**Modular industrial quadcopter drone**

**Who needs it and why**
- Inspection, survey and research crews who change sensors from job to job and drive to the site in an ordinary car.
- A rough landing must not end the day. Dealers stock the spares and do deeper repairs with common hand tools.

**What it must do**
- Carry a 4 kg payload, and hover with it for 30 minutes on one battery, keeping a reserve for landing.
- Full thrust of at least 1.8 times the loaded weight, for gusts.
- The crew puts right a broken propeller, motor or leg on site within five minutes, without tools.
- The battery is changed in under a minute, in gloves and without tools.
- A person beside the aircraft can make the drives dead by a physical act that others can see. The drives must not start with a battery that isn't properly home.
- Satellite positioning, remote control and live video.
- Work in rain, and in air up to 40 °C.

**Limits**
- Loaded take-off mass: 15 kg at most.
- Across the turning propellers: 2.3 m at most.
- Packed by hand, nothing longer than 600 mm.
- At least 300 mm of clear height under the payload mount.

**What it must fit**
- Our payload adapter: four M4 screws on a 45 mm square, fed with 12 V at 2 A.
- Accessories for the MIL-STD-1913 rail.

**Volume, cost and supply**
- 100 a year.
- A premium product: cost matters, but less than days in the air.
- We have a small machine shop with polymer printing, sheet work and an electronics bench. Regular suppliers do casting, moulding, forging, extrusion, composites, circuit boards and coating.

# The design

## What 4 kg and half an hour ask for

I budget 8 kg for the aircraft with its battery. The parts as drawn add up to about 9.2 kg, so I work the loads at 13.2 kg, or 130 N.

- **Hover:** 32 N a rotor.
- **Full thrust:** I design for 65 N a rotor, since 4 × 65 / 130 = 2.0.
- **Arm root:** 65 N × 0.431 m, from rotor axis to socket mouth, is 28 N m.
- **Standing leg:** 32 N × 0.28 m is 9 N m at the sleeve's mouth.

## Propellers against the two length limits

Large, slow propellers save power. With 32-inch (813 mm) blades each disc is 0.52 m². Carrying 32.4 N takes 164 W of ideal power, and at about 60% overall efficiency four rotors need some 1,090 W. A 12-cell, 620 Wh pack supplies that for 29 minutes, with 15% kept back.

| Choice | Taken | Alternative | Why it loses |
|---|---|---|---|
| Propeller | 32 inch, 2.05 m across, arm 520 mm long | 36 inch | Arms grow by 70 mm to 590 mm and the span to 2.3 m, which uses up both limits |
| Arms | Plug in | Hinged to the body | A broken arm then means undoing pins and wiring on site |
| Legs | Four, plugged in | Two skids | The feet stand over 620 mm apart, so a skid's bar breaks the 600 mm limit |
| Load path | Metal frame inside a thin shell | Shell carries the arms | Unfilled polyamide is about 40 times softer than aluminium |

Each arm carries its motor, controller and folding propeller. A broken blade in the field therefore means a new arm, not a job with screws.

## A metal frame inside a 1.5 mm shell

Behind each arm socket stand two 8 mm aluminium cheeks, 29 mm apart. A 2 mm deck ties them to the other corners above, and a 3 mm belly plate under the shell does so below, 53 mm apart. An arm's moment about the cheeks' screws is 65 N × 0.492 m = 32 N m. Over 53 mm that is 600 N, or 300 N a cheek. Ribs on the socket's back pass through the 3 mm hull wall, so the four M4 screws clamp metal on metal.

The arm tube is 30 × 26 mm high-modulus carbon. Its section modulus is 1,155 mm³, so 28 N m gives 24 MPa. Such tubes bear some hundreds of MPa, enough even at the cross-drilled holes. Strength is not the question; stiffness at the root is.

## A joint that plugs in without play

A 31.95 mm spigot enters a 32 mm bore by 38.5 mm. That play alone would let the motor move 0.6 mm (0.05 / 38.5 × 431). A hand-turned M40 × 2 ring draws the spigot's collar onto the socket's mouth and takes it up. Seven turns free it, and a ball plunger stops it creeping. Under 28 N m the collar stays fully shut only if the ring pulls with about 3,400 N (28 / 0.0083). Whether a hand-tight acetal ring reaches that, and keeps it up as it relaxes, isn't shown; if not, the ring must be metal and the spigot must seat on a taper.

Two 4 mm pins take the twist. They sit at different angles for the two directions of rotation, so a wrong arm stops before its ring meets the thread. If the spigot's stem carried all the bending by itself, it would see 28 N m / 621 mm³ = 45 MPa.

The legs are 12 × 9 mm carbon tubes, held by a latch. Standing gives 9 N m / 116 mm³ = 78 MPa. A rough landing multiplies this and has to be tested. The tube must break before its printed sleeve, which takes tools to change; otherwise the sleeve must be thickened.

## Direct drive

For sizing I take 65 N at 2,300 rpm and 2.7 N m; what the bought blades really give has to be measured.

| | Needed | Available |
|---|---|---|
| Torque, full thrust | 2.7 N m | 2.9 N m peak |
| Torque, laden hover | 1.3 N m (2.7 × 32 / 65) | 1.7 N m lasting |
| Motor current, full thrust | 18 A (2.7 / 0.147) | 20 A motor, 40 A controller |
| Speed | 2,300 rpm at full thrust | 2,890 rpm without load (65 × 44.4) |

A flat outrunner does this without gears. Its shaft runs in two 12 × 24 × 6 mm bearings. The lower one is pulled against a metal shoulder, so thrust doesn't hang on adhesive.

A 55 g blade with its centre of mass near 0.17 m pulls 540 N (0.055 × 0.17 × 241²), and 800 N at the 2,790 rpm that hot air may call for. It turns on a steel bush held at both ends, in hub and hub plate.

## Battery, arming and rain

The 136 × 232 × 42 mm pack slides into the rear of the body in a drawer with a handle and two squeeze catches. It is taped in, so each spare pack needs a drawer of its own. A second pair of barbs holds it 6 mm short of home. Two late-closing contacts and a latch switch must all close before the autopilot arms.

The visible act is pulling an arming key out of the body's left wall, as seen by someone facing its front. That opens an electronic switch ahead of all four drives, while the autopilot stays alive. A screwed key would bring a hand under the turning propellers. This one snaps in by a bead on its soft TPU body, and has a wire loop for the hook of a 1.1 m rod, which comes with the aircraft in two 560 mm lengths. The snap is bought to hold 15 N, some 300 times the weight of the 5 g key, and to let go below 30 N.

A 40 mm fan draws air through a foam filter. Sponge seals close the lid and the drawer's door, and low points have drains. Water that falls through a motor runs out under its base.

## Materials and processes at 100 a year

| Pieces | Material | Process | What it asks of the shape |
|---|---|---|---|
| Hull, lid, end panel, tray, leg sleeves, mast foot and cap, posts and caps, radio case | PA12 | Laser sintering | Wide holes, ways out for powder |
| Cheeks, pods, clamps, hubs, hub plates | 6061-T6 | Milling | Reach from few sides |
| Sockets, spigots, motor bases, bells | 6061-T6 | Turning, then milling | Fits on one axis |
| Leg ferrules and plugs | 6061-T6 | Turning | Round |
| Shafts, blade bushes | Stainless 303 | Turning | Round |
| Deck, side decks, top, vent and cooling plates, radio cover, post feet | 5052-H32 | Laser cutting | Flat |
| Belly plate | 6061-T6 | Laser cutting | Flat |
| Rails | 6063-T6 | Sawn extrusion, milled | Standard section |
| Lock rings | Acetal | Turning, milled flutes | Thread and grip in one |
| Mast tube | PC | Sawn tube | Stock size |
| Feet | EPDM | Compression moulding | Two halves and a core pin |
| Seals, filters, pad, tube bungs | Foam | Cut from sheet | Flat |
| Main board | FR4 | Board assembly | Four heavy-copper layers |

Carbon tubes, blades, motor kits, bearings, connectors and electronics are bought.

## Wiring, assembly and service

Two power wires and one signal lead run inside each arm tube to a connector that mates as the arm goes in. Slack in the tube lets the controller hang below the pod for service. Each arm has its own 30 A fuse.

1. Sockets, cheeks, leg sleeves and belly plate are fitted to the hull.
2. Battery connector, fan, end panel and side fittings follow, then the deck with its electronics.
3. The lid is wired on the bench with mast and posts. Two leads join it to the autopilot, and 14 screws close it.
4. The radio follows, then legs, arms, propellers and battery.

## Check against the brief

The larger pack called for below isn't in the model yet: it still has the 620 Wh pack, and the drawer, hull and frame that fit it. The rod for the arming key isn't drawn either.

- **Payload, 4 kg:** the frame is sized for it; to be tested.
- **30 minutes with reserve:** just missed on paper. 620 Wh × 0.85 / 1,090 W is 29 minutes, and a payload that draws its full 24 W takes off about half a minute more. Before release the pack must hold about 800 Wh, to carry 14.7 kg in the thinner air of 40 °C: 1,090 W × (14.7 / 13.2)^1.5 × 1.04 + 24 W is 1,360 W, and 1,360 W × 0.5 h / 0.85 is 800 Wh. The present pack fills its tunnel, so drawer, hull and frame must grow deeper, and hover power has to be measured first, since the 60% is a guess.
- **Thrust, 1.8 times weight:** to be tested. The target is 58 N a rotor as drawn, and 65 N if the changes bring the aircraft to 14.7 kg (1.8 × 144 / 4). Estimates for these blades run from 48 to 63 N at 2,300 rpm. For 58 N the low end would need about 2,530 rpm, which only a well charged pack reaches, and for 65 N about 2,680 rpm. Air at 40 °C adds 4% to both speeds. If the low end proves true, the motors need a faster winding.
- **Take-off mass, 15 kg:** met as drawn, at about 13.2 kg, although the aircraft is 15% over my own budget. The changes may add 1.5 kg at most, since 65 N a rotor is 1.8 times the weight of no more than 14.7 kg (4 × 65 / 1.8 = 144 N). The larger pack takes about 0.8 kg of that (2.9 kg × 180 / 620); the deeper hull has yet to be weighed.
- **Across propellers, 2.3 m:** met, 2.05 m.
- **Packed length, 600 mm:** met. The arm with folded blades is 520 mm, a leg 485 mm, the body 395 mm across its sockets, and each length of the key's rod 560 mm.
- **Clear height, 300 mm:** met, 380 mm.
- **Repair in five minutes, battery in one:** no tools needed; times to be tested. The handle leaves 20 mm for gloved fingers, and must be deepened if they don't fit.
- **Dealers' repairs:** hex keys, cross-head and slotted drivers, spanners and circlip pliers undo the screwed parts; glued and pressed ones are changed as units.
- **Dead drives by a visible act:** provided; to be tested. The key sits 413 mm above the ground and the blades come no lower than about 490 mm, so a level rod passes 77 mm below them. Its hook takes the key's loop 178 mm from the aircraft's middle, so its other end is 1,278 mm out, and the blades reach 846 mm. Until the pull has been tried beside turning propellers, only the radio's cut command is safe while they turn.
- **Battery interlock:** provided; to be tested. With all play taken up, the latch switch has only about 0.5 mm in hand.
- **Positioning, control, video:** provided, except for the camera, which has to come with the payload. Whether every payload brings one is a question for the buyer; range to be tested.
- **Rain and 40 °C:** to be tested.
- **Adapter and rail:** met, with M4 nuts on a 45 mm square and on each side a rail 21.2 mm wide, with 5.23 mm slots every 10 mm. The 12 V supply is to be tested; two of the plug's 1.5 A poles must share its 2 A each way.
- **Cost:** not costed.

The main weak spot is vibration. I estimate the first arm mode near 40 Hz. Hover, at up to 35 Hz with the changes and in hot air, is only just clear of it, and full thrust, at 38 to 47 Hz, is not. This stays open: the deeper frame must also lift that mode clear of 47 Hz, within the 0.7 kg that the larger pack leaves (1.5 − 0.8). The rotors must be well balanced and the modes measured on the first aircraft. Left and right-handed arms also double the arm spares, and four rotors leave none to spare if a motor fails in flight. The flight manual must therefore forbid flying over people. The buyer has yet to say whether crews can work under that ban; if not, a parachute or more rotors must be added.

design.py (build123d, millimetres) builds the pieces and their assembly, and ends with product, the parts list, where each made piece names the folder of its shop programs. Its other words: bodies: what moves as one, the first standing still; joins: how the copies of a body hold; joints: a tree, each at 0 in the pose drawn; after: joints that move first; holds_by: the pair that keeps a setting, or hand, or load; lifted: off the floor for this move; stops: copies that meet at the end of a range; followers: pushed along until they touch; cables: drawn only; order: each copy with the way it comes from, and how far; show: about six seconds of the product at work; comes_out: pulls right out; limbs: a latch, tab or flap that bends as part of its piece; carries: the load of its use; yearly: how many are made in a year; spec: the ratings, loads, sizes and flows of such a product; drives: what moves each axis; tools: tool points with their payload; balances: it walks, flies, swims or balances. Part 1 of 4:

FILE: design.py
"""Modular industrial quadcopter: a flat body with a battery drawer, four plug-in arms and four plug-in legs."""

import functools
import math

from build123d import *


LOW = (Align.CENTER, Align.CENTER, Align.MIN)
HIGH = (Align.CENTER, Align.CENTER, Align.MAX)
FLIP = Rot(180, 0, 0)
CORNERS = range(4)  # front right, rear right, rear left, front left
SIDES = (1, -1)
CLEAR = {2.5: 2.9, 3: 3.4, 4: 4.5, 5: 5.5}  # clearance holes
PITCH = {2.5: 0.45, 3: 0.5, 4: 0.7, 5: 0.8}
SINK = 2.24  # a countersunk head, in diameters
INSERT_L = {3: 5, 4: 8}
PILOT = 2.3  # for 2.9 tapping screws
CLINCH = {3: (4.2, 6.3, 1.5), 4: (5.4, 7.9, 2)}  # a clinch nut's shank, body and height

# Skeleton
BODY_Z = 388  # underside of the hull; the body's own heights count from it
ARM_Z = 26  # the arms' axes meet here
DIHEDRAL = 4
MOTOR_U = 627  # along the arm
PROP_D = 813
PROP_PARKED = 84.5  # from the arm
LEG_AT = (153, -31)  # a point of the leg's axis: from the middle, height
LEG_SPLAY = 40

# Hull and lid
BODY_W, BODY_H, NOSE_W = 250, 72, 180
END_Y, NOSE_Y, SIDE_Y = 146, 122, 87  # the body's length
WALL, LID_T, RIM_Z, RIM_W, RIM_T, LID_RIM_W = 1.5, 1.2, 67, 8, 4, 6.5
KEEL_CHAMFER, LID_CHAMFER = 9, 4
GASKET_IN, GASKET_W, GASKET_T = 2.5, 3, 3  # closed-cell, squeezed by a third
GROOVE_W, GROOVE_DEEP = 5, 2
EAR_D, GROOVE_EAR, GASKET_EAR = 18, (15, 7), (14, 8)  # rim, groove and gasket go round each of the lid's screws
PILLAR_U, PILLAR_T, PILLAR_DEEP = 153, 3, 8  # the corner that an arm socket is bolted through
TUNNEL_X, BULKHEAD_Y, BULKHEAD_T = 71, -94, 3  # 2.3 clear of the drawer's nose: the door is its stop
TUNNEL_PLAY, TUNNEL_PAD, MOUTH_CHAMFER = 0.5, 0.3, 1  # pads take up the play as the drawer comes home
DRAINS, DRAIN_D = [(s * x, y) for s in SIDES for x, y in ((36, -138), (64, -82), (64, 138), (76, 138), (96, -30), (84, 72), (84, -72))], 3
EXHAUST_AT, EXHAUST_SLOT, EXHAUST_PITCH, EXHAUST_FILTER = (97, 28), (26, 4), 6, (34, 46, 3)  # under the corner furthest from the fan
RUNNER_Z, RUNNER_W, RUNNER_PAD_D = 3.3, 8, 14
DECK_SCREWS = [(s * 75.5, t * 52) for s in SIDES for t in SIDES]
SIDE_SCREWS = [(112, -48), (112, 48), (77, -128), (77, 128)]
END_SCREWS = [(s * 48, t * 133) for s in SIDES for t in SIDES]
PLAIN_SCREWS = END_SCREWS + [(s * SIDE_SCREWS[0][0], 0) for s in SIDES]
LID_SCREWS = [(s * x, y) for s in SIDES for x, y in SIDE_SCREWS] + PLAIN_SCREWS
LID_BOSS_H, LID_PAD_D, LID_RIB_W = 11, 12, 3.2
LID_HOLE = 4  # wide for M3: hull and lid shrink apart by up to 0.8 between the furthest screws
LEAD_HOLE, LEAD_SEAL_D, LEAD_SEAL_L = 5.5, 6, 4  # for the aerials' leads

# The frame inside the shell: two cheeks behind each arm socket, tied to the other corners by deck and belly plate
CHEEK_V, CHEEK_T = 18.5, 8  # from the arm's plane to a cheek's middle
CHEEK_BACK, CHEEK_SCREW_U, CHEEK_TAB, CHEEK_TOP, CHEEK_EAR = 131.5, 135, 11.5, 62, 7.3
CHEEK_WINDOW, CHEEK_WINDOW_AT, CHEEK_CHIN = (19, 8), (142.3, 32), (4, 13)
CHEEK_SCREWS = [(CHEEK_SCREW_U, s * CHEEK_V) for s in SIDES]
CHEEK_TAP, CHEEK_SLIDE = 8.5, (6.2, 2.5)  # a cheek is lowered this far inward and aside of its place, and slid out under the rim
DECK_Z, DECK_T, DECK_END, DECK_CHORD, DECK_EYE, DECK_LUG, DECK_NOTCH = 48, 2, 117, 8, 18, 4.1, (123, 9)
DECK_SIDE = [(62.5, 0), (62.5, 24), (88, 41), (102, 57)]  # a quarter of its edge, as far as the corner's lugs
DECK_WINDOWS = [[(0, 28), (11, 28), (59, 102), (59, DECK_END - DECK_CHORD), (0, DECK_END - DECK_CHORD)], [(27, 0), (51.5, 0), (51.5, 15)], [(45, 44), (69, 56), (78, 82), (68, 80)]]

# Plates above and below
SIDE_DECK_X, SIDE_DECK_Y, SIDE_DECK_T, SIDE_DECK_Z = (56, 121), 134, 2.5, 76
SIDE_WINDOWS = [[(61, 0), (116.5, 0), (116.5, 42), (105, 42), (88, 57), (76, 51), (61, 51)], [(116.5, 54), (116.5, 81), (87, 110.5), (87, 82), (94, 76), (94, 60), (101, 54)],
                [(61, 89), (81, 89), (81, 100), (61, 100)], [(61, 112), (79, 112), (79, 121), (71, 121), (71, 129.5), (61, 129.5)]]  # those of one end
TOP_PLATE_T, TOP_TIE_W, TOP_BAR_W = 1.5, 8, 8  # top and belly plate are crosses that tie opposite arms together
TOP_EDGE = 0.3  # the top plate's edges are broken on both faces
TOP_Z, TOP_SPACER_H, TOP_LUG_X, TOP_LUG_Y = SIDE_DECK_Z + SIDE_DECK_T, 6, (64, 80), 106
TOP_LUGS = [(s * x, t * TOP_LUG_Y) for s in SIDES for t in SIDES for x in TOP_LUG_X]
TOP_SCREWS = [(s * 49, t * 81) for s in SIDES for t in SIDES] + [(0, 0)]
BELLY_T, BELLY_TIE_W, BELLY_PRONG_W, BELLY_FORK = 3, 21, 11, (88, 108)
BELLY_X, BELLY_STANDOFF_D = 51, 7.1
BELLY_SCREWS = [(s * BELLY_X, t * BELLY_X) for s in SIDES for t in SIDES]
PAYLOAD_HOLES = [(s * 22.5, t * 22.5) for s in SIDES for t in SIDES]  # M4 on a 45 square for a payload adapter
SPACER_H = 5

# End panel, vent and fan
PANEL_T, PANEL_Z = 9, BODY_H / 2
PANEL_FACE = [(88, 21), (55, 27)]  # a quarter of its raised face
VENT, VENT_T = (88, 38), 1.5
VENT_SCREWS = [(s * 40, t * 12.5) for s in SIDES for t in SIDES]
VENT_SLOT, VENT_PITCH, VENT_SLANT, VENT_OPEN = 2.8, 7.5, 50, (68, 26)
FAN_X, FAN_S, FAN_T, FAN_P, FAN_BORE, FAN_HUB = -66, 40, 10, 32, 37.4, 21  # 40 mm fan, holes on a 32 square
FAN_SCREWS = [(s * FAN_P / 2, t * FAN_P / 2) for s in SIDES for t in SIDES]
CHEVRON = [(2, 0), (9.5, 13), (13.5, 7), (9.5, 0), (13.5, -7), (9.5, -13)]
FILTER = (42, 40, 8)  # pressed on the hull round the fan's bore

# Battery drawer and electronics
BATTERY, BATTERY_Y, BATTERY_NOSE = (136, 232, 42), -90, 3
TRAY_Z, TRAY_WALL, TRAY_H, TRAY_NOSE, TAPE_T = 3.5, 1.5, 30, (2.5, 8), 0.2
BATTERY_Z = TRAY_Z + TRAY_WALL + TAPE_T
CATCH_X, CATCH_T, CATCH_H, CATCH_Z, CATCH_ROOT, CATCH_BARB, CATCH_PLAY = 73.5, 3, 16, 25, 107, 2.2, 0.4
CATCH_SAFETY, CATCH_TAB, CATCH_HOOK = 6, 15, 3  # a second barb holds the drawer from 6 short of home
CATCH_RELIEF, CATCH_OPENING = (1, 20), (68.5, 80.5)  # the tray's side falls back behind a catch, and the door is open round its tab
DOOR_GUSSET, POWDER_WINDOW = 22, (72, 26, 8)  # a box and two gussets tie the door to the tray; the box is emptied through the end wall
LATCH_SWITCH, LATCH_SWITCH_AT = (13.3, 5.3, 6.5), (79.5, 136.8, CATCH_Z)  # the right catch's second barb presses it, once the first is behind the wall
LATCH_PLUNGER_D, LATCH_PRESSED, LATCH_TRAVEL = 1.7, 1.1, 1.5  # it closes at 0.4
HANDLE, HANDLE_T = (96, 24, 10), 4
DOOR_SEAL, DOOR_SEAL_LOW, DOOR_SEAL_W, DOOR_RIB_W, DOOR_GAP = (84.5, 19.5), -24, 5, 2, 1.8  # its middle line, from the door's middle; open below, to drain
INLET_Z, INLET, INLET_BACK, INLET_SCREW_X, ACCESS_D = 26, (28, 14), 11.3, 20, 8  # a driver reaches its screws through the front wall
INLET_BLADES = [(-8, 9), (5, 6)]  # place and height: unlike, so that the pack fits one way only
BLADE_T, BLADE_IN, BLADE_GRIP, BLADE_FLOAT, BLADE_SPARE = 2, 12, (3.5, 8), (0.8, 1.2), 2.5  # the pack's contacts float by more than the drawer's play
SENSE_PINS, SENSE_D, SENSE_IN = [(11, s * 3) for s in SIDES], 1.5, 4  # they close after the blades, in series with the latch switch
BOARD, BOARD_R, BOARD_Y, BOARD_T, STANDOFF_H = (124, 96), 3, -36, 1.6, 6
BOARD_HOLES = [(s * 57, t * 43) for s in SIDES for t in SIDES] + [(s * 57, 0) for s in SIDES]
STANDOFFS, STANDOFF_D = [(x, BOARD_Y + y) for x, y in BOARD_HOLES], 4.2
OUTLET_Y, OUTLET_POLE = 21, 3.6  # the arms' outlets, either side of the board's middle
OUTLETS = [(1, -1), (1, 1), (-1, 1), (-1, -1)]  # side and end of each
OUTLET_PLUG, BATTERY_PLUG = (15.6, 8.2, 8), (21, 10.4, 12)
SIGNAL_AT = [(41, -39), (41, 33), (-41, 33), (-41, -39)]  # upright sockets on the board
FAN_SOCKET, SWITCH_SOCKET, KEY_SOCKET, SENSE_SOCKET, LATCH_SOCKET = (-27, -39), (-29, 33), (47, 7), (16, -39), (28, -39)
PILOT_PORTS, AUX_PORT = (-30, -10, 10, 30), 46  # sockets along the board's rear edge
PILOT_BOX, PILOT_Y, PAD_T, PAD_WINDOW = (85, 44, 12.5), 68, 2, (58, 24)
PILOT_END_PORT, PILOT_PORT_Z, PORT = -10, 6, (11, 3, 4.5)  # latching sockets
RECEIVER, SATELLITE_AT, CONTROL_AT, RECEIVER_PORT = (44, 22, 9), (40, -97), (0, 122), (-14, 5.4)  # under the lid, with their aerials in mast and posts above it

# Side fittings
RAIL_L, RAIL_Y, RAIL_Z, RAIL_SCREW = 50, -32, 44, 10
RAIL_W, RAIL_H, RAIL_NECK, RAIL_LAND = 21.2, 9.3, 15.7, 0.6  # MIL-STD-1913
RAIL_SLOT, RAIL_SLOT_DEEP, RAIL_PITCH, RAIL_SEAT = 5.23, 3, 10, 3
GLAND_AT, SWITCH_AT = (30, 35), (6, 44)  # y and height on the left wall
KEY_AT, KEY_FLANGE, KEY_NUT = (52, 25), 3, (12, 2.5)  # y and height on the left wall of an M8 A-coded snap-in socket
KEY_TAIL, KEY_CUP, KEY_REACH, KEY_END = 12, 3, 6.5, 23  # the key snaps in by its reach, and ends this far from the wall
KEY_LOOP = [(0, 0.7), (12, 14), (30, 14), (30, -14), (12, -14), (0, -0.7)]  # out from the key's end, and up: a rod's hook pulls the key out by it
RADIO, RADIO_AT, RADIO_LEAN, RADIO_COVER_T = (114, 66, 23), (130, 32, 38), 9, 1
RADIO_MOUNTS = [(s * 15, t * 15) for s in SIDES for t in SIDES]
RADIO_SCREWS = [(s * 52, t * 28) for s in SIDES for t in SIDES]
RADIO_STUB, RADIO_LOOP = (-12, 8), ((6, 13), (16, 19))  # two aerials in its lower end
RADIO_UNIT, RADIO_X, RADIO_WALL, RADIO_WAY, RADIO_PLUG = (84, 48, 14), -3, 2, 11, (9, 12)
RADIO_GASKET_T, RADIO_GROOVE = 1.5, (16.5, 2, 1.2)  # the gasket is squeezed by a third; an O-ring lies under the case
LEAD_PLUG_AT, LEAD_PLUG_LEAN = (-183, GLAND_AT[0], -15), 4

# Mast and posts
MAST_Y, MAST_TOP, MAST_D, MAST_WALL, MAST_CAP_D, MAST_CAP_H = -124, 203, 25, 1, 34, 13
LUG, LUG_SCREW_X, LUG_SCREW_Z, MAST_CHEEK, MAST_BEAM = (25, 14, 11), 7, 6, 8, (32, 26, 2)
COLLAR_Z, COLLAR_H, MAST_SEAT, MAST_NECK, JACK_Z = 22, 17, 27, 18, 17.5  # above the lid
STALK_D, STALK_WALL, COMPASS_H, COMPASS_KEY = 21, 1, 6, (3, 2.5, 4)  # the compass sits on a stalk of the mast's foot, whose key faces aft
POST_AT, POST_FOOT_D, POST_FOOT_T, POST_SCREW_R = (73.5, 70), 38, 4, 14.3
POST_FLANGE_T, POST_D, POST_H, POST_BORE, POST_CAP_D, POST_CAP_H = 2.5, 21, 35, 17, 29, 17.5
POST_TOP, POST_SEAM, POST_OVAL, POST_SLOT = 38, 16.5, (14, 7), (9, 2.5)  # heights above its foot
POST_PILOT, POST_WAY = 8, 5  # it sleeves the aerial's lead through foot and deck
POST_WINDOW = (11.5, 8)  # in its foot, between the screws: radius and size

# Arm coupling
FLANGE, FLANGE_T, FLANGE_R = (54, 50), 5, 6
FLANGE_HOLES = [(x, s * CHEEK_V) for x in (19, -21) for s in SIDES]
FLANGE_RIB_W, FLANGE_RIB_R = 10, 2.1  # ribs behind the flange reach through the hull, so that the screws clamp metal on metal
DOWELS, DOWEL_L, DOWEL_IN = [(-9, s * CHEEK_V) for s in SIDES], 10, 3  # they clock the socket to hull and cheeks
DOWEL_REACH = DOWEL_L - DOWEL_IN - PILLAR_T  # into a cheek
DOWEL_WAY, DOWEL_SLOT = 3.2, 3.6  # in the hull, one passes a hole and the other a slot that points at it
SOCKET_L, SOCKET_TAIL, SOCKET_FLOOR, SOCKET_BORE = 43, PILLAR_T, 4, 32
TAIL_D, TAIL_BORE, TAIL_SCREW_R, TAIL_SCREW_TURNS = 35, 24.5, 14.5, (10, 170)  # the receptacle's screws fit one way only
NECK_D, BARREL_D, BARREL_L = 37, 40, 24.5
RING_M, RING_PITCH, RING_THREAD_L = 40, 2, 14
KEY_D, KEY_SEAT, KEY_L, KEY_Z = 4, 3.98, 6, 20
KEY_TURNS = [(135, 225), (110, 250)]  # anticlockwise and clockwise arms: in a socket of the other hand, an arm stops before its ring meets the thread
PLUNGER_R = 23
SPIGOT_D, SPIGOT_L, COLLAR_D, COLLAR_T = 31.95, 38.5, 36.5, 4
STEM_D, STEM_L, SPIGOT_BORE, NOSE_BORE = 25.8, 36, 23, 26.5
PLUG_D, PLUG_FACE, PLUG_BACK, PLUG_PIN_L, PLUG_RIB = 27.5, 7, 17, 6, 11  # from the spigot's nose, which shrouds the pins
PLUG_SCREW_TURNS, PLUG_SCREW_Z, PLUG_SCREW_R, PLUG_TAP = (60, -60), 12, 15.7, 7  # their heads lie under the spigot's face
SEAL_Z, SEAL_W, SEAL_ROOT, KEY_SLOT, KEY_SLOT_L = 22, 2.1, 29.6, 4.1, 18
PIN_D, PIN_L, PIN_SEAT, PIN_HOLE, STEM_PIN, POD_PIN_X = 3, 4, 2.98, 3.02, 18, -58  # pins clock the tube to its spigot, and the pod to the tube
BUNG_D, BUNG_T, BUNG_WAYS = 27.5, 4, [((5, 3), 3.5), ((-5, 3), 3.5), ((0, 6.5), 2)]  # it shuts the tube at the pod; the leads' places are y and z there
RING_U, RING_L, RING_D, RING_CONE, RING_NOSE_D, RING_BORE = 161.5, 44.5, 52, 35, 42, 42
FLUTES, FLUTE_R, FLUTE_DEEP, DIMPLE, SKIRT_BORE, SKIRT_Z = 12, 6, 1.5, 2.2, 46, (3, 17)
MOUTH_U = PILLAR_U + SOCKET_L
TUBE_U, TUBE_D, TUBE_BORE, TUBE_END = MOUTH_U + COLLAR_T, 30, 26, -51  # the end counts from the motor

# Motor pod; x counts from the motor's axis, z from the arm's
POD_D, POD_TOP_D, POD_LOW, POD_RIM, POD_TOP = 84, 64, -6, 7.5, 17.5
WELL_FLOOR, WELL_T, WELL_D = 12.5, 1, 31  # the motor's pilot bore is blind: it keeps the leads off the shaft, and water out of the pod
POD_ROOMS = [(40.5, 7), (38.5, 9), (36.5, 11), (34.5, 13), (32, 15.5)]  # radius and ceiling
SLEEVE_R, SLEEVE_X, SEAT_R, SPLIT = 17, -95, 3, 0.1  # the ears meet before they can yield
EARS = [(x, s * 20.5) for x in (-84, -66) for s in SIDES]
EAR_R, EAR_BLEND, EAR_TOP, EAR_LOW = 4.5, 3.2, 4, -6.5
CLAMP_END, CLAMP_NOSE, CHANNEL_W, CHANNEL_TOP = -42.5, 8, 16, 9
COOLER_D, COOLER_T, COOLER_SCREW_R, COOLER_BOSS_R, COOLER_TAP = 83, 1, 37, 3.8, 7
COOLER_DRAINS = [(-37, s * 11) for s in SIDES]  # at the pod's lowest side
ESC, ESC_X, ESC_SCREWS = (52, 34, 9), 5, [(-13, 0), (23, 0)]
ESC_SOCKET, ESC_SOCKET_AT, SUPPLY_PLUG, PHASE_PLUG = (10, 16, 15), (6, 23, 6), (15.6, 5.4, 8), (13.6, 5.4, 8)
PHASE_R, PHASE_PITCH, PHASE_D, PHASE_SLOT = 24, 4.5, 2.4, (17, 7)  # the slot passes the motor's plug

# Motor
MOUNT_R, MOUNT_PILOT, BASE_LOW, BASE_FLANGE, BASE_FLOOR = 20, 28, 15.5, 21.2, 23.5
BEARING_D, BEARING_SEAT, BEARING_W, BEARING_Z, BEARING_LAND = 24, 24.02, 6, (16.5, 31), 21  # H7, set with retaining compound: the bearings keep their play
BEARING_PARTING, BALL_R = 16.05, 0.8
STATOR_D, STATOR_BORE, STATOR_Z, STATOR_H, TEETH = 92, 65, 25, 10, 36
STATOR_YOKE, TOOTH_W, TOOTH_TIP, COIL, LINK_Z = 2, 2.4, 1, (13.4, 5), 11
BASE_RECESS, BASE_RIM, BASE_SPOKE_W, BASE_DRAIN = (14.5, 24), 31.2, 9, 1.2  # rain falls through its windows, and runs out under its rim
BELL_D, BELL_LOW, BELL_TOP, BELL_SEAT, BELL_WEB, BELL_NECK_D, BELL_NECK = 100, 20, 43.5, 40, 41, 34, 48.5
YOKE_BORE, MAGNETS, AIR_GAP = 97, 42, 0.5
WINDOWS, WINDOW_R, SPOKE_W, WINDOW_CORNER = 6, (19, 45), 6, 3.5
SHAFT_D, SHAFT_FIT, SHAFT_HEAD, SHAFT_BORE, SHAFT_LOW, SHAFT_TOP, SHAFT_SINK = 12, 15, 17, 9, 13.5, 51.5, 1.5
JOURNAL_D, SHAFT_CUP, SHAFT_WEB = 11.99, 12, (40.5, 41.5)  # g6, so that the upper inner ring slides; a web shuts the bore
WAVE_H, WAVE_FREE, WAVE_T = 0.8, 1.88, 0.2  # it loads the balls of both bearings with 23 N, and with 13 N if every part of the stack is at its thinnest
SHIM_T, CLIP_T, CLIP_SLOT, CLIP_GROOVE = 0.5, 1, 1.1, 11.5  # DIN 471 12 x 1

# Propeller
HUB_W, HUB_T, HUB_GAP, HUB_PLATE_T, HUB_POST, HUB_BORE, HUB_SCREW_R = 30, 11, 9.25, 5, 13, SHAFT_HEAD + 0.05, 11.5
HUB_PLATE_W, HUB_CHAMFER, HUB_PLATE_HOLLOW, HUB_PLATE_SKIN = 35, 1.5, 15, 1  # the plate roofs hub and shaft
PIVOT_X, PIVOT_BORE, ROOT_D, ROOT_T, WASHER_T = 23.5, 5.1, 28, 8, 0.5  # root and washers have 0.25 of play in the hub
BUSH_SEAT, BUSH_D, BUSH_IN_HUB, BUSH_IN_PLATE = 9, 8.95, 1.5, 1  # a blade turns on a steel bush, which its bolt clamps in hub and plate
HUB_POCKET, HUB_POCKET_DEEP = 27, 8  # room for a lock nut and its spanner
DRAG_D, DRAG_W, DRAG_DEEP, DRAG_CORD = 16, 2.5, 1.5, 2  # groove of the O-ring that alone presses on a blade's washer
BLADE = [  # radius, chord, twist, thickness, leading edge ahead and above
    (31, 20, 0, 6.4, 10, 0), (48, 21, 2, 6.2, 10.5, 0.3), (66, 26, 10, 5.8, 12, 0.8), (86, 36, 17, 5.5, 14, 1),
    (108, 49, 21, 5.3, 17, 1), (130, 57, 21, 5.1, 19, 0.8), (160, 58, 16, 4.8, 20, 0.5), (200, 55, 13, 4.3, 19, 0.4),
    (250, 48, 10.5, 3.7, 17, 0.4), (300, 40, 9, 3.1, 14, 0.4), (345, 31, 8, 2.5, 11, 0.4), (380, 22, 7.5, 1.9, 7, 0.2),
    (398, 14, 7, 1.4, 2, -0.6), (PROP_D / 2, 7, 7, 0.9, -3, -1.6)]

# Leg; z runs down its axis from LEG_AT
LEG_D, LEG_BORE, LEG_SOCKET, LEG_TOP, LEG_SLEEVE_D, LEG_MOUTH = 12, 9, 12.6, -26, 19, 24
FERRULE_D, FERRULE_BORE, FERRULE_TOP = 14.9, 12.1, -17.5  # it lines the sleeve where the leg bears
LEG_KNEE_D = 23
LEG_CHEEK_Y, LEG_CHEEK_R = 8, 113
LEG_POST_R, LEG_POST_D, LEG_POST_H, LEG_FLANGE_T = 144, 25, 19, 5
TIE_SCREWS = [(120, s * 14) for s in SIDES]
LEG_RIB, LEG_POST_BORE = (10, 2, 17), (15, 5)  # the ribs' place, thickness and height; the post is hollow above the roof that the leg's end bears on
LATCH_X, LATCH_T, LATCH_W, LATCH_ROOT, LATCH_TAB = 8, 3, 6, 6, 16
LATCH_ROOM = (4.3, -36.5)  # where its slot begins: from the axis, along it
LATCH_PIN, LATCH_PIN_Z, LATCH_OPEN = (2, 16), -22, 4.2  # a pin across the cheeks stops it before it takes a set
LEG_PLUG_HEAD, LEG_PLUG_STEM, LEG_PLUG_BORE, LEG_GROOVE, LEG_GROOVE_D, LEG_LIFT = 12, 15, 6, (3.9, 8), 9, 0.8  # the tooth lifts as it opens
FOOT_D, FOOT_TOE_D, FOOT_TOE_L, FOOT_BORE, FOOT_L, FOOT_R, FOOT_SOLE = 26, 21, 9, 11.6, 26, 4, 7
FOOT_GROOVES, FOOT_GROOVE = (19.5, 12), (3.5, 1.3)  # above the sole; width and depth
SPLAY = math.radians(LEG_SPLAY)
FOOT_FLAT_R = FOOT_TOE_D / 2 - FOOT_R * math.tan(math.atan2(FOOT_TOE_L, (FOOT_D - FOOT_TOE_D) / 2) / 2)
LEG_END = FOOT_R + (BODY_Z + LEG_AT[1] - FOOT_R - FOOT_FLAT_R * math.sin(SPLAY)) / math.cos(SPLAY)


# Frames

BODY = Pos(0, 0, BODY_Z)
FRONT = Pos(0, -END_Y, PANEL_Z) * Rot(90, 0, 0)  # z out of the hull's front, y up
REAR = Pos(0, END_Y, PANEL_Z) * Rot(0, 0, 180) * Rot(90, 0, 0)
RADIO_SEAT = Pos(*RADIO_AT) * Rot(0, 90 - RADIO_LEAN, 0)  # z outward, x down
LATCH_SWITCH_SEAT = Pos(*LATCH_SWITCH_AT) * Rot(0, 0, -90) * Rot(90, 0, 0)  # z toward the catch, x to the front
LATCH_LEADS_X = LATCH_SWITCH_AT[0] + LATCH_SWITCH[2] / 2 + 0.5
LEG_AXIS = Pos(LEG_AT[0], 0, LEG_AT[1]) * Rot(0, 180 - LEG_SPLAY, 0)


def corner(k):
    return Rot(0, 0, 90 * k - 45)


def in_corner(u, v):
    """A place in the rear right corner, from along and across its arm."""
    return tuple((corner(1) * Pos(u, v)).position)[:2]


def arm_axis(k):
    return Pos(0, 0, ARM_Z) * corner(k) * Rot(0, -DIHEDRAL, 0)


def across_arm(k, u):
    """On the arm's axis at u: z outward, x down."""
    return arm_axis(k) * Pos(u, 0, 0) * Rot(0, 90, 0)


def side_wall(side, y, z):
    """On a side wall: z outward, x along the body."""
    return Pos(side * BODY_W / 2, y, z) * Rot(0, 0, side * 90) * Rot(90, 0, 0)


def ring_of(radius, count, start=0):
    turns = [math.radians(start + 360 * i / count) for i in range(count)]
    return [(radius * math.cos(a), radius * math.sin(a)) for a in turns]


MOUNT_HOLES = ring_of(MOUNT_R, 4, 45)
HUB_SCREWS = ring_of(HUB_SCREW_R, 4, 45)
COOLER_SCREWS = ring_of(COOLER_SCREW_R, 3)
POST_SCREWS = ring_of(POST_SCREW_R, 3)
TAIL_SCREWS = [ring_of(TAIL_SCREW_R, 1, turn)[0] for turn in TAIL_SCREW_TURNS]
PHASE_LEADS = [(PHASE_R, i * PHASE_PITCH) for i in (-1, 0, 1)]
DECK_LUGS = [tuple((corner(k) * Pos(*p)).position)[:2] for k in CORNERS for p in CHEEK_SCREWS]
ACCESS_HOLES = [(s * INLET_SCREW_X, INLET_Z - PANEL_Z) for s in SIDES]
PIVOTS = [(s * PIVOT_X, 0) for s in SIDES]


# Sketches that several pieces share

def half_section(*points):
    """Points (radius, height), to be revolved about Z."""
    with BuildSketch(Plane.XZ) as half:
        Polygon(*points, align=None)
    return half.sketch


def groove(root, low, high):
    return half_section((root / 2, low), (root, low), (root, high), (root / 2, high))


def discs(points, d, z=0, plane=Plane.XY):
    with BuildSketch(plane.offset(z)) as spots:
        with Locations(*points):
            Circle(d / 2)
    return spots.sketch


def both_ways(quarter):
    """A quarter outline, from the x axis toward the y axis, mirrored all round."""
    half = quarter + [(-x, y) for x, y in reversed(quarter)]
    return half + [(-x, -y) for x, y in half]


def body_plan(inset=0, z=0, width=None):
    """The body from above, drawn in by inset; with a width, only a band along that line."""
    points = both_ways([(BODY_W / 2, SIDE_Y), (NOSE_W / 2, NOSE_Y), (NOSE_W / 2, END_Y)])
    with BuildSketch() as whole:
        Polygon(*points, align=None)
    drawn_in = lambda by: offset(whole.sketch, -by, kind=Kind.INTERSECTION, mode=Mode.PRIVATE) if by else whole.sketch
    with BuildSketch(Plane.XY.offset(z)) as plan:
        add(drawn_in(inset))
        if width:
            add(drawn_in(inset + width), mode=Mode.SUBTRACT)
    return plan.sketch


def to_wall(at, by):
    """From a screw of the lid, straight toward the nearest wall."""
    x, y = at
    return (x, y + math.copysign(by, y)) if at in END_SCREWS else (x + math.copysign(by, x), y)


def eared_band(inset, width, z, ear, eye=0):
    """A band round the body, with an ear round each of the lid's screws."""
    whole, band = body_plan(inset), body_plan(inset, width=width)
    with BuildSketch(Plane.XY.offset(z)) as eared:
        for at in LID_SCREWS:
            SlotArc(Edge.make_line(at, to_wall(at, 2 * RIM_W)), ear)
        add(whole, mode=Mode.INTERSECT)
        add(band)
        if eye:
            with Locations(*LID_SCREWS):
                Circle(eye / 2, mode=Mode.SUBTRACT)
    return eared.sketch


def body_section(inset=0):
    """The body from the front, drawn in by inset."""
    x, lean = BODY_W / 2 - inset, inset * (2 - math.sqrt(2))
    low, top = KEEL_CHAMFER - lean, LID_CHAMFER - lean
    right = [(x - low, inset), (x, inset + low), (x, BODY_H - inset - top), (x - top, BODY_H - inset)]
    return half_section(*right, *[(-a, b) for a, b in reversed(right)])


def panel_outline(points, z):
    with BuildSketch(Plane.XY.offset(z)) as outline:
        Polygon(*both_ways(points), align=None)
    return outline.sketch


def socket_back(play=0):
    """An arm socket's tail, with a rib to each of its screws."""
    with BuildSketch() as back:
        Circle(TAIL_D / 2 + play)
        for at in FLANGE_HOLES:
            SlotArc(Edge.make_line((0, 0), at), FLANGE_RIB_W + 2 * play)
        fillet(back.vertices().filter_by(lambda v: math.hypot(v.X, v.Y) < TAIL_D / 2 + play + 0.1), FLANGE_RIB_R - play)
    return back.sketch


def door_seal_band(width, z=0):
    """An arch over the drawer's mouth, in the frame of the door."""
    x, top = DOOR_SEAL
    with BuildSketch(Plane.XY.offset(z)) as band:
        for s, mode in ((1, Mode.ADD), (-1, Mode.SUBTRACT)):
            with Locations((0, DOOR_SEAL_LOW)):
                Rectangle(2 * x + s * width, top - DOOR_SEAL_LOW + s * width / 2, align=(Align.CENTER, Align.MIN), mode=mode)
    return band.sketch


@functools.cache
def end_cap():
    """The faceted shell that closes either end of the body."""
    back = [(NOSE_W / 2, BODY_H / 2)]
    with BuildPart() as cap:
        extrude(panel_outline(back, 0), amount=1)
        with BuildSketch(Plane.YZ):
            Polygon((-BODY_H / 2, 1), (BODY_H / 2, 1), (PANEL_FACE[1][1], PANEL_T), (-PANEL_FACE[1][1], PANEL_T), align=None)
        extrude(amount=NOSE_W / 2, both=True)
        for sx in SIDES:
            for sy in SIDES:
                a, b, c = [Vector(sx * x, sy * y, z) for x, y, z in ((*PANEL_FACE[0], PANEL_T), (*PANEL_FACE[1], PANEL_T), (*back[0], 1))]
                split(bisect_by=Plane(a, z_dir=(b - a).cross(c - a) * (sx * sy)), keep=Keep.TOP)
        loft([panel_outline([(NOSE_W / 2 - WALL, BODY_H / 2 - 2 * WALL)], 0), panel_outline([(NOSE_W / 2 - WALL, PANEL_FACE[0][1] - 1)], PANEL_T - WALL)], mode=Mode.SUBTRACT)
    return cap.part


@functools.cache
def cap_drains():
    """Notches in an end cap's lower rim."""
    with BuildPart() as drains:
        with Locations(*[(s * 78, -BODY_H / 2) for s in SIDES]):
            Box(2 * DRAIN_D, 6 * WALL, 0.8, align=LOW)
    return drains.part


# Body

def make_hull():
    rim_low = RIM_Z - RIM_T
    with BuildPart() as room:
        extrude(body_plan(WALL), amount=rim_low)
        extrude(body_section(WALL), amount=END_Y, both=True, mode=Mode.INTERSECT)
    with BuildPart() as hull:
        extrude(body_plan(), amount=RIM_Z)
        extrude(body_section(), amount=END_Y + 1, both=True, mode=Mode.INTERSECT)
        add(room.part, mode=Mode.SUBTRACT)
        extrude(body_plan(WALL, rim_low), amount=RIM_T, mode=Mode.SUBTRACT)
        extrude(eared_band(0, RIM_W, rim_low, EAR_D), amount=RIM_T)
        # corner pillars, and the bosses of the legs' inner screws
        with Locations(*[across_arm(k, PILLAR_U) * Pos(3.25, 0) for k in CORNERS]):
            Box(63.5, FLANGE[1], PILLAR_DEEP, align=HIGH)
        with Locations(*[across_arm(k, PILLAR_U - PILLAR_T) * Pos(1.6, 0) for k in CORNERS]):
            Box(FLANGE[0] + 1.6, 2 * CHEEK_V + CHEEK_T + 0.4, PILLAR_DEEP, align=HIGH, mode=Mode.SUBTRACT)
        leg_holes = [(corner(k) * Pos(*p)).position for k in CORNERS for p in TIE_SCREWS]
        extrude(discs(leg_holes, 8.2, WALL), amount=8.5)
        with BuildPart(mode=Mode.PRIVATE) as ribs:  # they carry those screws to the pillar
            r, (y, thick, high) = TIE_SCREWS[0][0], LEG_RIB
            with BuildSketch(*[Plane.XZ.offset(s * y) for s in SIDES]):
                Polygon((r - 2, WALL), (PILLAR_U - 1, WALL), (PILLAR_U - 1, high), (r + 16, high), (r - 2, WALL + 8.5), align=None)
            extrude(amount=thick / 2, both=True)
        with Locations(*[corner(k) for k in CORNERS]):
            add(ribs.part)
        # battery tunnel with its bulkhead, guides and deck posts, a drained pocket for each catch and a seat for the latch switch
        catch_out, catch_front, pocket = CATCH_X + CATCH_T + CATCH_BARB + 0.7, CATCH_ROOT - 7, 15
        with BuildSketch(*[Plane.YZ.offset(x) for x in (TUNNEL_X, -TUNNEL_X - WALL)]):
            with Locations((BULKHEAD_Y, WALL)):
                Rectangle(END_Y - WALL - BULKHEAD_Y, DECK_Z - WALL, align=Align.MIN)
            with Locations((-27, 26), (27, 26)):
                RectangleRounded(44, 28, 8, mode=Mode.SUBTRACT)
            with Locations((75, 26)):
                RectangleRounded(36, 28, 8, mode=Mode.SUBTRACT)
        extrude(amount=WALL)
        with Locations((0, END_Y - WALL, WALL)):
            Box(2 * (catch_out + 1.2), pocket + 1.2, CATCH_Z + CATCH_H / 2 + 1.7 - WALL, align=(Align.CENTER, Align.MAX, Align.MIN))
        with Locations(LATCH_SWITCH_SEAT):
            Box(LATCH_SWITCH[0] + 3, LATCH_SWITCH[1] + 3, NOSE_W / 2 - 1 - LATCH_SWITCH_AT[0], align=HIGH)
            with Locations((0, 0, 1)):
                Box(LATCH_SWITCH[0] + 0.3, LATCH_SWITCH[1] + 0.3, LATCH_SWITCH[2] + 1, align=HIGH, mode=Mode.SUBTRACT)
        with Locations((LATCH_LEADS_X, LATCH_SWITCH_AT[1], CATCH_Z)):
            Box(3.6, LATCH_SWITCH[0], 3.6, align=(Align.CENTER, Align.MAX, Align.CENTER), mode=Mode.SUBTRACT)
        with Locations((0, BULKHEAD_Y, WALL)):
            Box(2 * TUNNEL_X, END_Y - WALL - BULKHEAD_Y, DECK_Z - WALL, align=(Align.CENTER, Align.MIN, Align.MIN), mode=Mode.SUBTRACT)
        with Locations((0, catch_front, CATCH_Z)):
            Box(2 * (CATCH_X + CATCH_T + 0.5), END_Y - WALL - catch_front, CATCH_H + 1, align=(Align.CENTER, Align.MIN, Align.CENTER), mode=Mode.SUBTRACT)
        with Locations((0, END_Y - WALL, CATCH_Z)):
            Box(2 * catch_out, pocket, CATCH_H + 1, align=(Align.CENTER, Align.MAX, Align.CENTER), mode=Mode.SUBTRACT)
        with Locations(*[(s * (TUNNEL_X + WALL + catch_out) / 2, END_Y - WALL, WALL) for s in SIDES]):
            Box(catch_out - TUNNEL_X - WALL, pocket, CATCH_Z - WALL, align=(Align.CENTER, Align.MAX, Align.MIN), mode=Mode.SUBTRACT)
        with Locations((0, BULKHEAD_Y - BULKHEAD_T / 2, WALL)):
            Box(2 * (TUNNEL_X + WALL), BULKHEAD_T, DECK_Z - WALL, align=LOW)
        with Locations(*[(s * BELLY_X, (BULKHEAD_Y + END_Y - WALL) / 2, WALL) for s in SIDES]):
            Box(RUNNER_W, END_Y - WALL - BULKHEAD_Y, RUNNER_Z - WALL, align=LOW)
        extrude(discs(BELLY_SCREWS, RUNNER_PAD_D, WALL), amount=RUNNER_Z - WALL)
        with BuildSketch(Plane.XY.offset(WALL)):
            Polygon((TUNNEL_X, BULKHEAD_Y), (TUNNEL_X, BULKHEAD_Y + 28), (TUNNEL_X - TUNNEL_PAD, BULKHEAD_Y + 20), (TUNNEL_X - TUNNEL_PAD, BULKHEAD_Y), align=None)
            mirror(about=Plane.YZ)
        extrude(amount=TRAY_H / 2)
        roof, deck_end = DECK_Z - 0.2, DECK_END + 0.5
        with BuildSketch(*[Plane.YZ.offset(s * END_SCREWS[0][0]) for s in SIDES]):  # they lead the pack under the deck's edge
            Polygon((deck_end, roof), (END_Y - WALL, roof), (END_Y - WALL, rim_low), (END_SCREWS[0][1], rim_low), (deck_end, roof + DECK_T), align=None)
        extrude(amount=WALL / 2, both=True)
        extrude(discs(DECK_SCREWS, 7, WALL), amount=DECK_Z - WALL)
        bulkhead = Plane.XZ.offset(-BULKHEAD_Y)
        inlet_screws = [(s * INLET_SCREW_X, INLET_Z) for s in SIDES]
        extrude(discs(inlet_screws, 8, plane=bulkhead), amount=8)
        # bosses for lid, end panel, rails and radio
        with BuildSketch(Plane.XY.offset(RIM_Z - LID_BOSS_H)):
            with Locations(*LID_SCREWS):
                Circle(4.5)
            for at in LID_SCREWS:
                SlotArc(Edge.make_line(at, to_wall(at, 10.5)), 4)
        extrude(amount=LID_BOSS_H)
        extrude(discs(VENT_SCREWS, 8, -1, Plane(FRONT)), amount=-7)
        rails = [side_wall(s, RAIL_Y, RAIL_Z) * Pos(t * RAIL_SCREW, 0) for s in SIDES for t in SIDES]
        with Locations(*[place * Pos(0, 0, -1) for place in rails]):
            Cylinder(4, 7, align=HIGH)
        with BuildPart(mode=Mode.PRIVATE) as pad:
            with Locations(RADIO_SEAT):
                Box(42, 42, 20, align=HIGH)
            split(bisect_by=Plane.YZ.offset(BODY_W / 2 - 1), keep=Keep.TOP)
        add(pad.part)
        extrude(discs(RADIO_MOUNTS, 7, plane=Plane(RADIO_SEAT)), amount=-10)
        extrude(eared_band(GASKET_IN + (GASKET_W - GROOVE_W) / 2, GROOVE_W, RIM_Z, *GROOVE_EAR), amount=-GROOVE_DEEP, mode=Mode.SUBTRACT)
        # seats of the arm sockets, and the slots for the cheeks' tabs
        with Locations(*[across_arm(k, PILLAR_U) for k in CORNERS]):
            Box(FLANGE[0] + 4, FLANGE[1] + 0.6, FLANGE_T, align=LOW, mode=Mode.SUBTRACT)
            with Locations((PLUNGER_R, 0)):
                Hole(2.5, 1.5)
        with BuildSketch(*[Plane(across_arm(k, PILLAR_U)) for k in CORNERS]):
            add(socket_back(0.2))
            with Locations(DOWELS[0]):
                Circle(DOWEL_WAY / 2)
            with Locations(DOWELS[1]):
                SlotOverall(DOWEL_SLOT, DOWEL_WAY, rotation=90)
        extrude(amount=-PILLAR_T, mode=Mode.SUBTRACT)
        back, across = CHEEK_SLIDE
        with Locations(*[corner(k) * Pos(CHEEK_BACK + (CHEEK_TAB - back - 0.6) / 2, s * (CHEEK_V - across / 2)) for k in CORNERS for s in SIDES]):
            Box(CHEEK_TAB + back + 1, CHEEK_T + across + 0.4, CHEEK_CHIN[0], align=LOW, mode=Mode.SUBTRACT)
        extrude(discs(leg_holes, 5), amount=INSERT_L[4] + 1, mode=Mode.SUBTRACT)
        extrude(discs(LID_SCREWS, 4, RIM_Z), amount=-LID_BOSS_H + 1, mode=Mode.SUBTRACT)
        extrude(discs(DECK_SCREWS, PILOT, DECK_Z), amount=-10, mode=Mode.SUBTRACT)
        with Locations(*[(x, y, RUNNER_Z) for x, y in BELLY_SCREWS]):
            CounterSinkHole(CLEAR[4] / 2, SINK * 2, RUNNER_Z, 90)
        with Locations(*rails, *[FRONT * Pos(*p) for p in VENT_SCREWS]):
            Hole(2, 7)
        # air, battery and cable openings
        with BuildSketch(Plane(FRONT)):
            with Locations((FAN_X, 0)):
                Circle(FAN_BORE / 2)
                with Locations(*FAN_SCREWS):
                    Circle(CLEAR[4] / 2)
            with Locations(*ACCESS_HOLES):
                Circle(ACCESS_D / 2)
        extrude(amount=-WALL, mode=Mode.SUBTRACT)
        with BuildSketch():
            with Locations(EXHAUST_AT), GridLocations(0, EXHAUST_PITCH, 1, 7):
                SlotOverall(*EXHAUST_SLOT)
            with Locations(*DRAINS):
                Circle(DRAIN_D / 2)
        extrude(amount=WALL, mode=Mode.SUBTRACT)
        with BuildSketch(Plane.XZ.offset(-END_Y)) as mouth:
            with Locations((0, (RUNNER_Z + roof) / 2)):
                Rectangle(2 * (TUNNEL_X + MOUTH_CHAMFER), roof - RUNNER_Z + 2 * MOUTH_CHAMFER)
        extrude(amount=MOUTH_CHAMFER, taper=45, mode=Mode.SUBTRACT)
        with BuildSketch(Plane.XZ.offset(-END_Y)):
            add(offset(mouth.sketch_local, -MOUTH_CHAMFER, mode=Mode.PRIVATE))
            with Locations((0, CATCH_Z)):
                Rectangle(2 * (CATCH_X + CATCH_T + 0.3), CATCH_H + 1)
        extrude(amount=WALL, mode=Mode.SUBTRACT)
        with BuildSketch(bulkhead):
            with Locations((0, INLET_Z)):
                Rectangle(INLET[0] + 0.4, INLET[1] + 0.4)
            with Locations(*inlet_screws):
                Circle(PILOT / 2)
            with Locations(*[(s * 48, INLET_Z) for s in SIDES]):
                RectangleRounded(32, 28, 6)
        extrude(amount=8, mode=Mode.SUBTRACT)
        with Locations(side_wall(-1, *GLAND_AT), side_wall(-1, *SWITCH_AT)):
            Hole(6.15, WALL + 1)
        with Locations(RADIO_SEAT):
            Hole(RADIO_WAY / 2, 16)
            with Locations(*RADIO_MOUNTS):
                Hole(PILOT / 2, 9)
        with BuildSketch(Plane(RADIO_SEAT)):
            Circle((RADIO_GROOVE[0] + RADIO_GROOVE[1]) / 2)
            Circle((RADIO_GROOVE[0] - RADIO_GROOVE[1]) / 2, mode=Mode.SUBTRACT)
        extrude(amount=-RADIO_GROOVE[2], mode=Mode.SUBTRACT)
        with Locations(side_wall(-1, *KEY_AT)):
            Hole(5.15, WALL + 1)
    return hull.part


def make_lid():
    posts = [(s * POST_AT[0], POST_AT[1]) for s in SIDES]
    under = BODY_H - LID_T
    with BuildPart() as lid:
        extrude(body_plan(z=RIM_Z), amount=BODY_H - RIM_Z)
        extrude(body_section(), amount=END_Y + 1, both=True, mode=Mode.INTERSECT)
        extrude(body_plan(LID_RIM_W, RIM_Z), amount=under - RIM_Z, mode=Mode.SUBTRACT)
        extrude(eared_band(LID_RIM_W - 1, 1, RIM_Z, EAR_D - 3), amount=under - RIM_Z)
        with BuildSketch(Plane.XY.offset(RIM_Z)):  # four ribs, and a pad and a beam under the mast
            for x, y in (POST_AT, TOP_SCREWS[0]):
                with Locations((x, 0), (-x, 0)):
                    Rectangle(LID_RIB_W, 2 * y)
            wide, long, thick = MAST_BEAM
            with Locations((0, LID_RIM_W - END_Y - 1)):
                Rectangle(wide, long, align=(Align.CENTER, Align.MIN))
                with Locations((0, long)):
                    Rectangle(2 * (NOSE_W / 2 - 1), thick, align=(Align.CENTER, Align.MAX))
            with Locations((0, MAST_Y)):
                Circle(LEAD_HOLE, mode=Mode.SUBTRACT)
        extrude(amount=under - RIM_Z)
        extrude(discs(LID_SCREWS[:-len(PLAIN_SCREWS)] + posts, LID_PAD_D, under), amount=SIDE_DECK_Z - under)
        with BuildSketch(Plane.XY.offset(under)):  # the outer pads run on to the side decks' edge
            for x, y in SIDE_SCREWS[:2]:
                for s in SIDES:
                    SlotArc(Edge.make_line((s * x, y), (s * (SIDE_DECK_X[1] - LID_PAD_D / 2 - 0.2), y)), LID_PAD_D)
        extrude(amount=SIDE_DECK_Z - under)
        extrude(discs(TOP_SCREWS, 8, TOP_Z - TOP_SPACER_H), amount=-7)
        with Locations((0, MAST_Y, BODY_H)):
            Box(*LUG, align=LOW)
        extrude(discs(LID_SCREWS, LID_HOLE, RIM_Z), amount=10, mode=Mode.SUBTRACT)
        extrude(discs(TOP_SCREWS, 4, TOP_Z - TOP_SPACER_H), amount=-6, mode=Mode.SUBTRACT)
        extrude(discs(posts + [(0, MAST_Y)], LEAD_HOLE, RIM_Z), amount=20, mode=Mode.SUBTRACT)
        lug_face = Plane.XZ.offset(LUG[1] / 2 - MAST_Y)
        extrude(discs([(s * LUG_SCREW_X, BODY_H + LUG_SCREW_Z) for s in SIDES], 5, plane=lug_face), amount=-INSERT_L[4] - 1, mode=Mode.SUBTRACT)
    return lid.part

def make_lid_gasket():
    with BuildPart() as gasket:
        extrude(eared_band(GASKET_IN, GASKET_W, 0, *GASKET_EAR), amount=GASKET_T)
    return gasket.part


def make_end_panel():
    """The hull is closed behind it: vent and guard both lead to the fan's filter."""
    with BuildPart() as panel:
        add(end_cap())
        with Locations((0, 0, PANEL_T - VENT_T - WALL)):
            Box(VENT[0] + 2, VENT[1] + 4, WALL, align=LOW)
        extrude(discs(VENT_SCREWS, 8), amount=PANEL_T - WALL)
        with Locations((FAN_X, 0, FILTER[2] - 1)):  # it presses on the filter
            Box(FILTER[0], FILTER[1], 1, align=LOW)
        add(cap_drains(), mode=Mode.SUBTRACT)
        with BuildSketch(Plane.XY.offset(PANEL_T)):
            RectangleRounded(VENT[0] + 0.6, VENT[1] + 0.6, 3.3)
        extrude(amount=-VENT_T, mode=Mode.SUBTRACT)
        with BuildSketch():
            RectangleRounded(*VENT_OPEN, 3)
            with Locations(*VENT_SCREWS):
                Circle(CLEAR[3] / 2)
        extrude(amount=PANEL_T, mode=Mode.SUBTRACT)
        with BuildSketch(Plane.XY.offset(PANEL_T)):  # the fan's six-sided guard
            for turn in (60, 180, 300):
                with Locations(Pos(FAN_X, 0) * Rot(0, 0, turn)):
                    Polygon(*CHEVRON, align=None)
            for s in SIDES:
                with Locations((FAN_X, 0)):
                    Polygon(*[(x, s * y) for x, y in ((16.5, 5), (19.5, 9), (19.5, 21), (16.5, 24), (11.5, 15))][::s], align=None)
                    Polygon(*[(x, s * y) for x, y in ((-20.5, 1.5), (-14.5, 1.5), (-16.5, 7), (-12.5, 14), (-20.5, 14))][::s], align=None)
                    Polygon(*[(x, s * y) for x, y in ((-8, 17), (4, 17), (1.5, 21.5), (-5.5, 21.5))][::s], align=None)
        extrude(amount=-WALL - 2, mode=Mode.SUBTRACT)
    return panel.part


def make_vent_plate():
    reach = (VENT_OPEN[1] - VENT_SLOT) / math.sin(math.radians(VENT_SLANT))
    with BuildPart() as plate:
        with BuildSketch():
            RectangleRounded(*VENT, 3)
            with GridLocations(VENT_PITCH, 0, 7, 1):
                SlotCenterToCenter(reach, VENT_SLOT, rotation=VENT_SLANT, mode=Mode.SUBTRACT)
            for s in SIDES:
                for step, share in ((4, 0.7), (5, 0.3)):
                    back = (1 - share) * reach / 2
                    with Locations(Pos(s * step * VENT_PITCH, 0) * Rot(0, 0, VENT_SLANT) * Pos(-s * back, 0)):
                        SlotCenterToCenter(share * reach, VENT_SLOT, mode=Mode.SUBTRACT)
            with Locations(*VENT_SCREWS):
                Circle(CLEAR[3] / 2, mode=Mode.SUBTRACT)
        extrude(amount=VENT_T)
    return plate.part


def make_air_filter():
    with BuildPart() as pad:
        with BuildSketch():
            Rectangle(*FILTER[:2])
            for x, y in FAN_SCREWS:  # it sits between the heads of the fan's screws
                SlotArc(Edge.make_line((x, y), (2 * x, 2 * y)), 8, mode=Mode.SUBTRACT)
        extrude(amount=FILTER[2])
    return pad.part


def make_exhaust_filter():
    with BuildPart() as pad:
        with BuildSketch():
            RectangleRounded(*EXHAUST_FILTER[:2], 3)
        extrude(amount=EXHAUST_FILTER[2])
    return pad.part


def make_door_seal():
    with BuildPart() as seal:
        extrude(door_seal_band(DOOR_SEAL_W), amount=GASKET_T)
    return seal.part


def cheek_front(z):
    """Where the back of a pillar lies at this height, from the body's middle."""
    lean = math.radians(DIHEDRAL)
    return (PILLAR_U - PILLAR_T) / math.cos(lean) - (z - ARM_Z) * math.tan(lean)


CHEEK_FACE = Rot(-90, 0, 0) * Pos(0, 0, ARM_Z) * Rot(0, -DIHEDRAL, 0) * Pos(PILLAR_U - PILLAR_T, 0, 0) * Rot(0, 90, 0)  # in the cheek: z out of its front, x down
CHEEK_BOLTS = [(x, 0) for x, y in FLANGE_HOLES if y > 0]


def make_root_cheek():
    """x is the distance from the body's middle and y the height; its tab reaches through floor and leg flange to the belly plate."""
    tab, ear, (throat, chin) = CHEEK_BACK + CHEEK_TAB, cheek_front(CHEEK_TOP) - CHEEK_EAR, CHEEK_CHIN
    with BuildPart() as cheek:
        with BuildSketch() as side:
            Polygon((CHEEK_BACK, -SPACER_H), (tab, -SPACER_H), (tab, throat), (cheek_front(chin), chin), (cheek_front(CHEEK_TOP), CHEEK_TOP), (ear, CHEEK_TOP), (ear, DECK_Z),
                    (CHEEK_BACK, DECK_Z), align=None)
            fillet(side.vertices().sort_by_distance((tab, throat))[0], 4)
            fillet(side.vertices().sort_by_distance((ear, DECK_Z))[0], 1.5)
            with Locations(CHEEK_WINDOW_AT):
                SlotOverall(*CHEEK_WINDOW, rotation=90, mode=Mode.SUBTRACT)
        extrude(amount=CHEEK_T / 2, both=True)
        extrude(discs(CHEEK_BOLTS, 4, plane=Plane(CHEEK_FACE)), amount=-CHEEK_TAP - 1.5, mode=Mode.SUBTRACT)
        extrude(discs([(DOWELS[0][0], 0)], PIN_HOLE, plane=Plane(CHEEK_FACE)), amount=-DOWEL_REACH - 1, mode=Mode.SUBTRACT)
        for z, inward in ((DECK_Z, 1), (-SPACER_H, -1)):
            extrude(discs([(CHEEK_SCREW_U, 0)], 4, plane=Plane.XZ.offset(-z)), amount=inward * (CHEEK_TAP + 1.5), mode=Mode.SUBTRACT)
    return cheek.part


def make_battery_tray():
    x, side, front = BATTERY[0] / 2 + 0.3, TUNNEL_X - TUNNEL_PLAY, BATTERY_Y - 0.2
    floor, out, nose, face = TRAY_Z + TRAY_WALL, CATCH_X + CATCH_T, front - TRAY_WALL, END_Y + PANEL_T
    mirrored = lambda *right: [*right, *[(-a, b) for a, b in reversed(right)]]
    with BuildPart() as tray:
        with BuildSketch(Plane.XY.offset(TRAY_Z)):
            Polygon(*mirrored((side - TRAY_NOSE[0], nose), (side, nose + TRAY_NOSE[1]), (side, END_Y)), align=None)
        extrude(amount=TRAY_H)
        chamfer(tray.edges().filter_by(Axis.X).group_by(Axis.Y)[0].sort_by(Axis.Z)[0], 1.2)
        with BuildSketch(Plane.XY.offset(floor)):
            Polygon(*mirrored((x - BATTERY_NOSE, front), (x, front + BATTERY_NOSE), (x, END_Y - WALL)), align=None)
        extrude(amount=TRAY_H, mode=Mode.SUBTRACT)
        with Locations((0, END_Y - WALL / 2, floor)):  # its end wall fills the mouth
            Box(2 * side, WALL, BATTERY[2], align=LOW)
        with BuildSketch(Plane.XY.offset(TRAY_Z)):
            with GridLocations(0, 76, 1, 3), Locations((0, 26)):
                RectangleRounded(90, 68, 10)
        extrude(amount=TRAY_WALL, mode=Mode.SUBTRACT)
        with BuildSketch(Plane.YZ):
            with Locations(*[(y, TRAY_Z + TRAY_H / 2 + 1) for y in (-42, 12, 66)]):
                SlotOverall(46, 18)
        extrude(amount=TUNNEL_X, both=True, mode=Mode.SUBTRACT)
        with Locations((0, front, INLET_Z)):
            Box(INLET[0] + 4, 4 * TRAY_WALL, INLET[1] + 4, mode=Mode.SUBTRACT)
        with BuildSketch(Plane.XY.offset(floor)):
            Polygon((side, END_Y - 20), (side + TUNNEL_PAD, END_Y - 12), (side + TUNNEL_PAD, END_Y), (side, END_Y), align=None)
            mirror(about=Plane.YZ)
        extrude(amount=TRAY_H / 3)
        top, (inner, outer) = floor + BATTERY[2], CATCH_OPENING
        with BuildSketch(Plane.YZ):  # the box that carries the seal's push and the handle's pull from door to tray
            Polygon((END_Y, TRAY_Z), (END_Y + 1, TRAY_Z), (face - 1, TRAY_Z + PANEL_T - 2), (face - 1, top), (END_Y, top), align=None)
        extrude(amount=inner, both=True)
        with Locations((0, END_Y, floor)):
            Box(2 * (inner - TRAY_WALL), PANEL_T, BATTERY[2] - TRAY_WALL, align=(Align.CENTER, Align.MIN, Align.MIN), mode=Mode.SUBTRACT)
        with BuildSketch(Plane.XZ.offset(-END_Y)):
            with Locations((0, CATCH_Z)):
                RectangleRounded(*POWDER_WINDOW)
        extrude(amount=WALL, mode=Mode.SUBTRACT)
        with BuildSketch(Plane.YZ.offset(x), Plane.YZ.offset(-side)):
            Polygon((END_Y - DOOR_GUSSET, TRAY_Z + TRAY_H), (END_Y - WALL, TRAY_Z + TRAY_H), (END_Y - WALL, top), align=None)
        extrude(amount=side - x)
        with BuildPart(mode=Mode.PRIVATE) as door:
            add(end_cap())
            add(cap_drains(), mode=Mode.SUBTRACT)
            extrude(door_seal_band(DOOR_RIB_W, DOOR_GAP), amount=PANEL_T - WALL - DOOR_GAP + 0.2)
        with Locations(REAR):
            add(door.part)
        with BuildSketch(Plane.XY.offset(CATCH_Z - HANDLE[2] / 2)):  # the handle, whose legs run through the door to the tray
            with Locations((0, face)):
                RectangleRounded(HANDLE[0], 2 * HANDLE[1], 8)
                RectangleRounded(HANDLE[0] - 2 * HANDLE_T, 2 * (HANDLE[1] - HANDLE_T), 8 - HANDLE_T, mode=Mode.SUBTRACT)
            with Locations((0, END_Y - 1)):
                Rectangle(2 * HANDLE[0], 2 * HANDLE[1], align=(Align.CENTER, Align.MAX), mode=Mode.SUBTRACT)
        extrude(amount=HANDLE[2])
        with BuildSketch(Plane.XY.offset(CATCH_Z)):  # room for the catches to bend
            Polygon((side, END_Y - CATCH_RELIEF[1]), (outer, END_Y), (outer, face), (inner, face), (inner, END_Y), (side - CATCH_RELIEF[0], END_Y), align=None)
            mirror(about=Plane.YZ)
        extrude(amount=CATCH_H / 2 + 1, both=True, mode=Mode.SUBTRACT)
        with BuildSketch(Plane.XY.offset(CATCH_Z - CATCH_H / 2)):  # catches, squeezed by their hooked tabs; the tray's side and the door are their stops
            home, end = END_Y - WALL - CATCH_PLAY, face + CATCH_TAB
            barbs = [point for y, land in ((home - CATCH_SAFETY, 2.8), (home, 0.5))
                     for point in ((out, y - land - 3.3), (out + CATCH_BARB, y - land), (out + CATCH_BARB, y), (out, y))]
            Polygon((TUNNEL_X - 1, CATCH_ROOT - 6), (out, CATCH_ROOT - 3), *barbs, (out, end - 4), (out + CATCH_HOOK, end - 3), (out + CATCH_HOOK, end),
                    (CATCH_X, end), (CATCH_X, CATCH_ROOT), (TUNNEL_X - 1, CATCH_ROOT), align=None)
            mirror(about=Plane.YZ)
        extrude(amount=CATCH_H)
    return tray.part
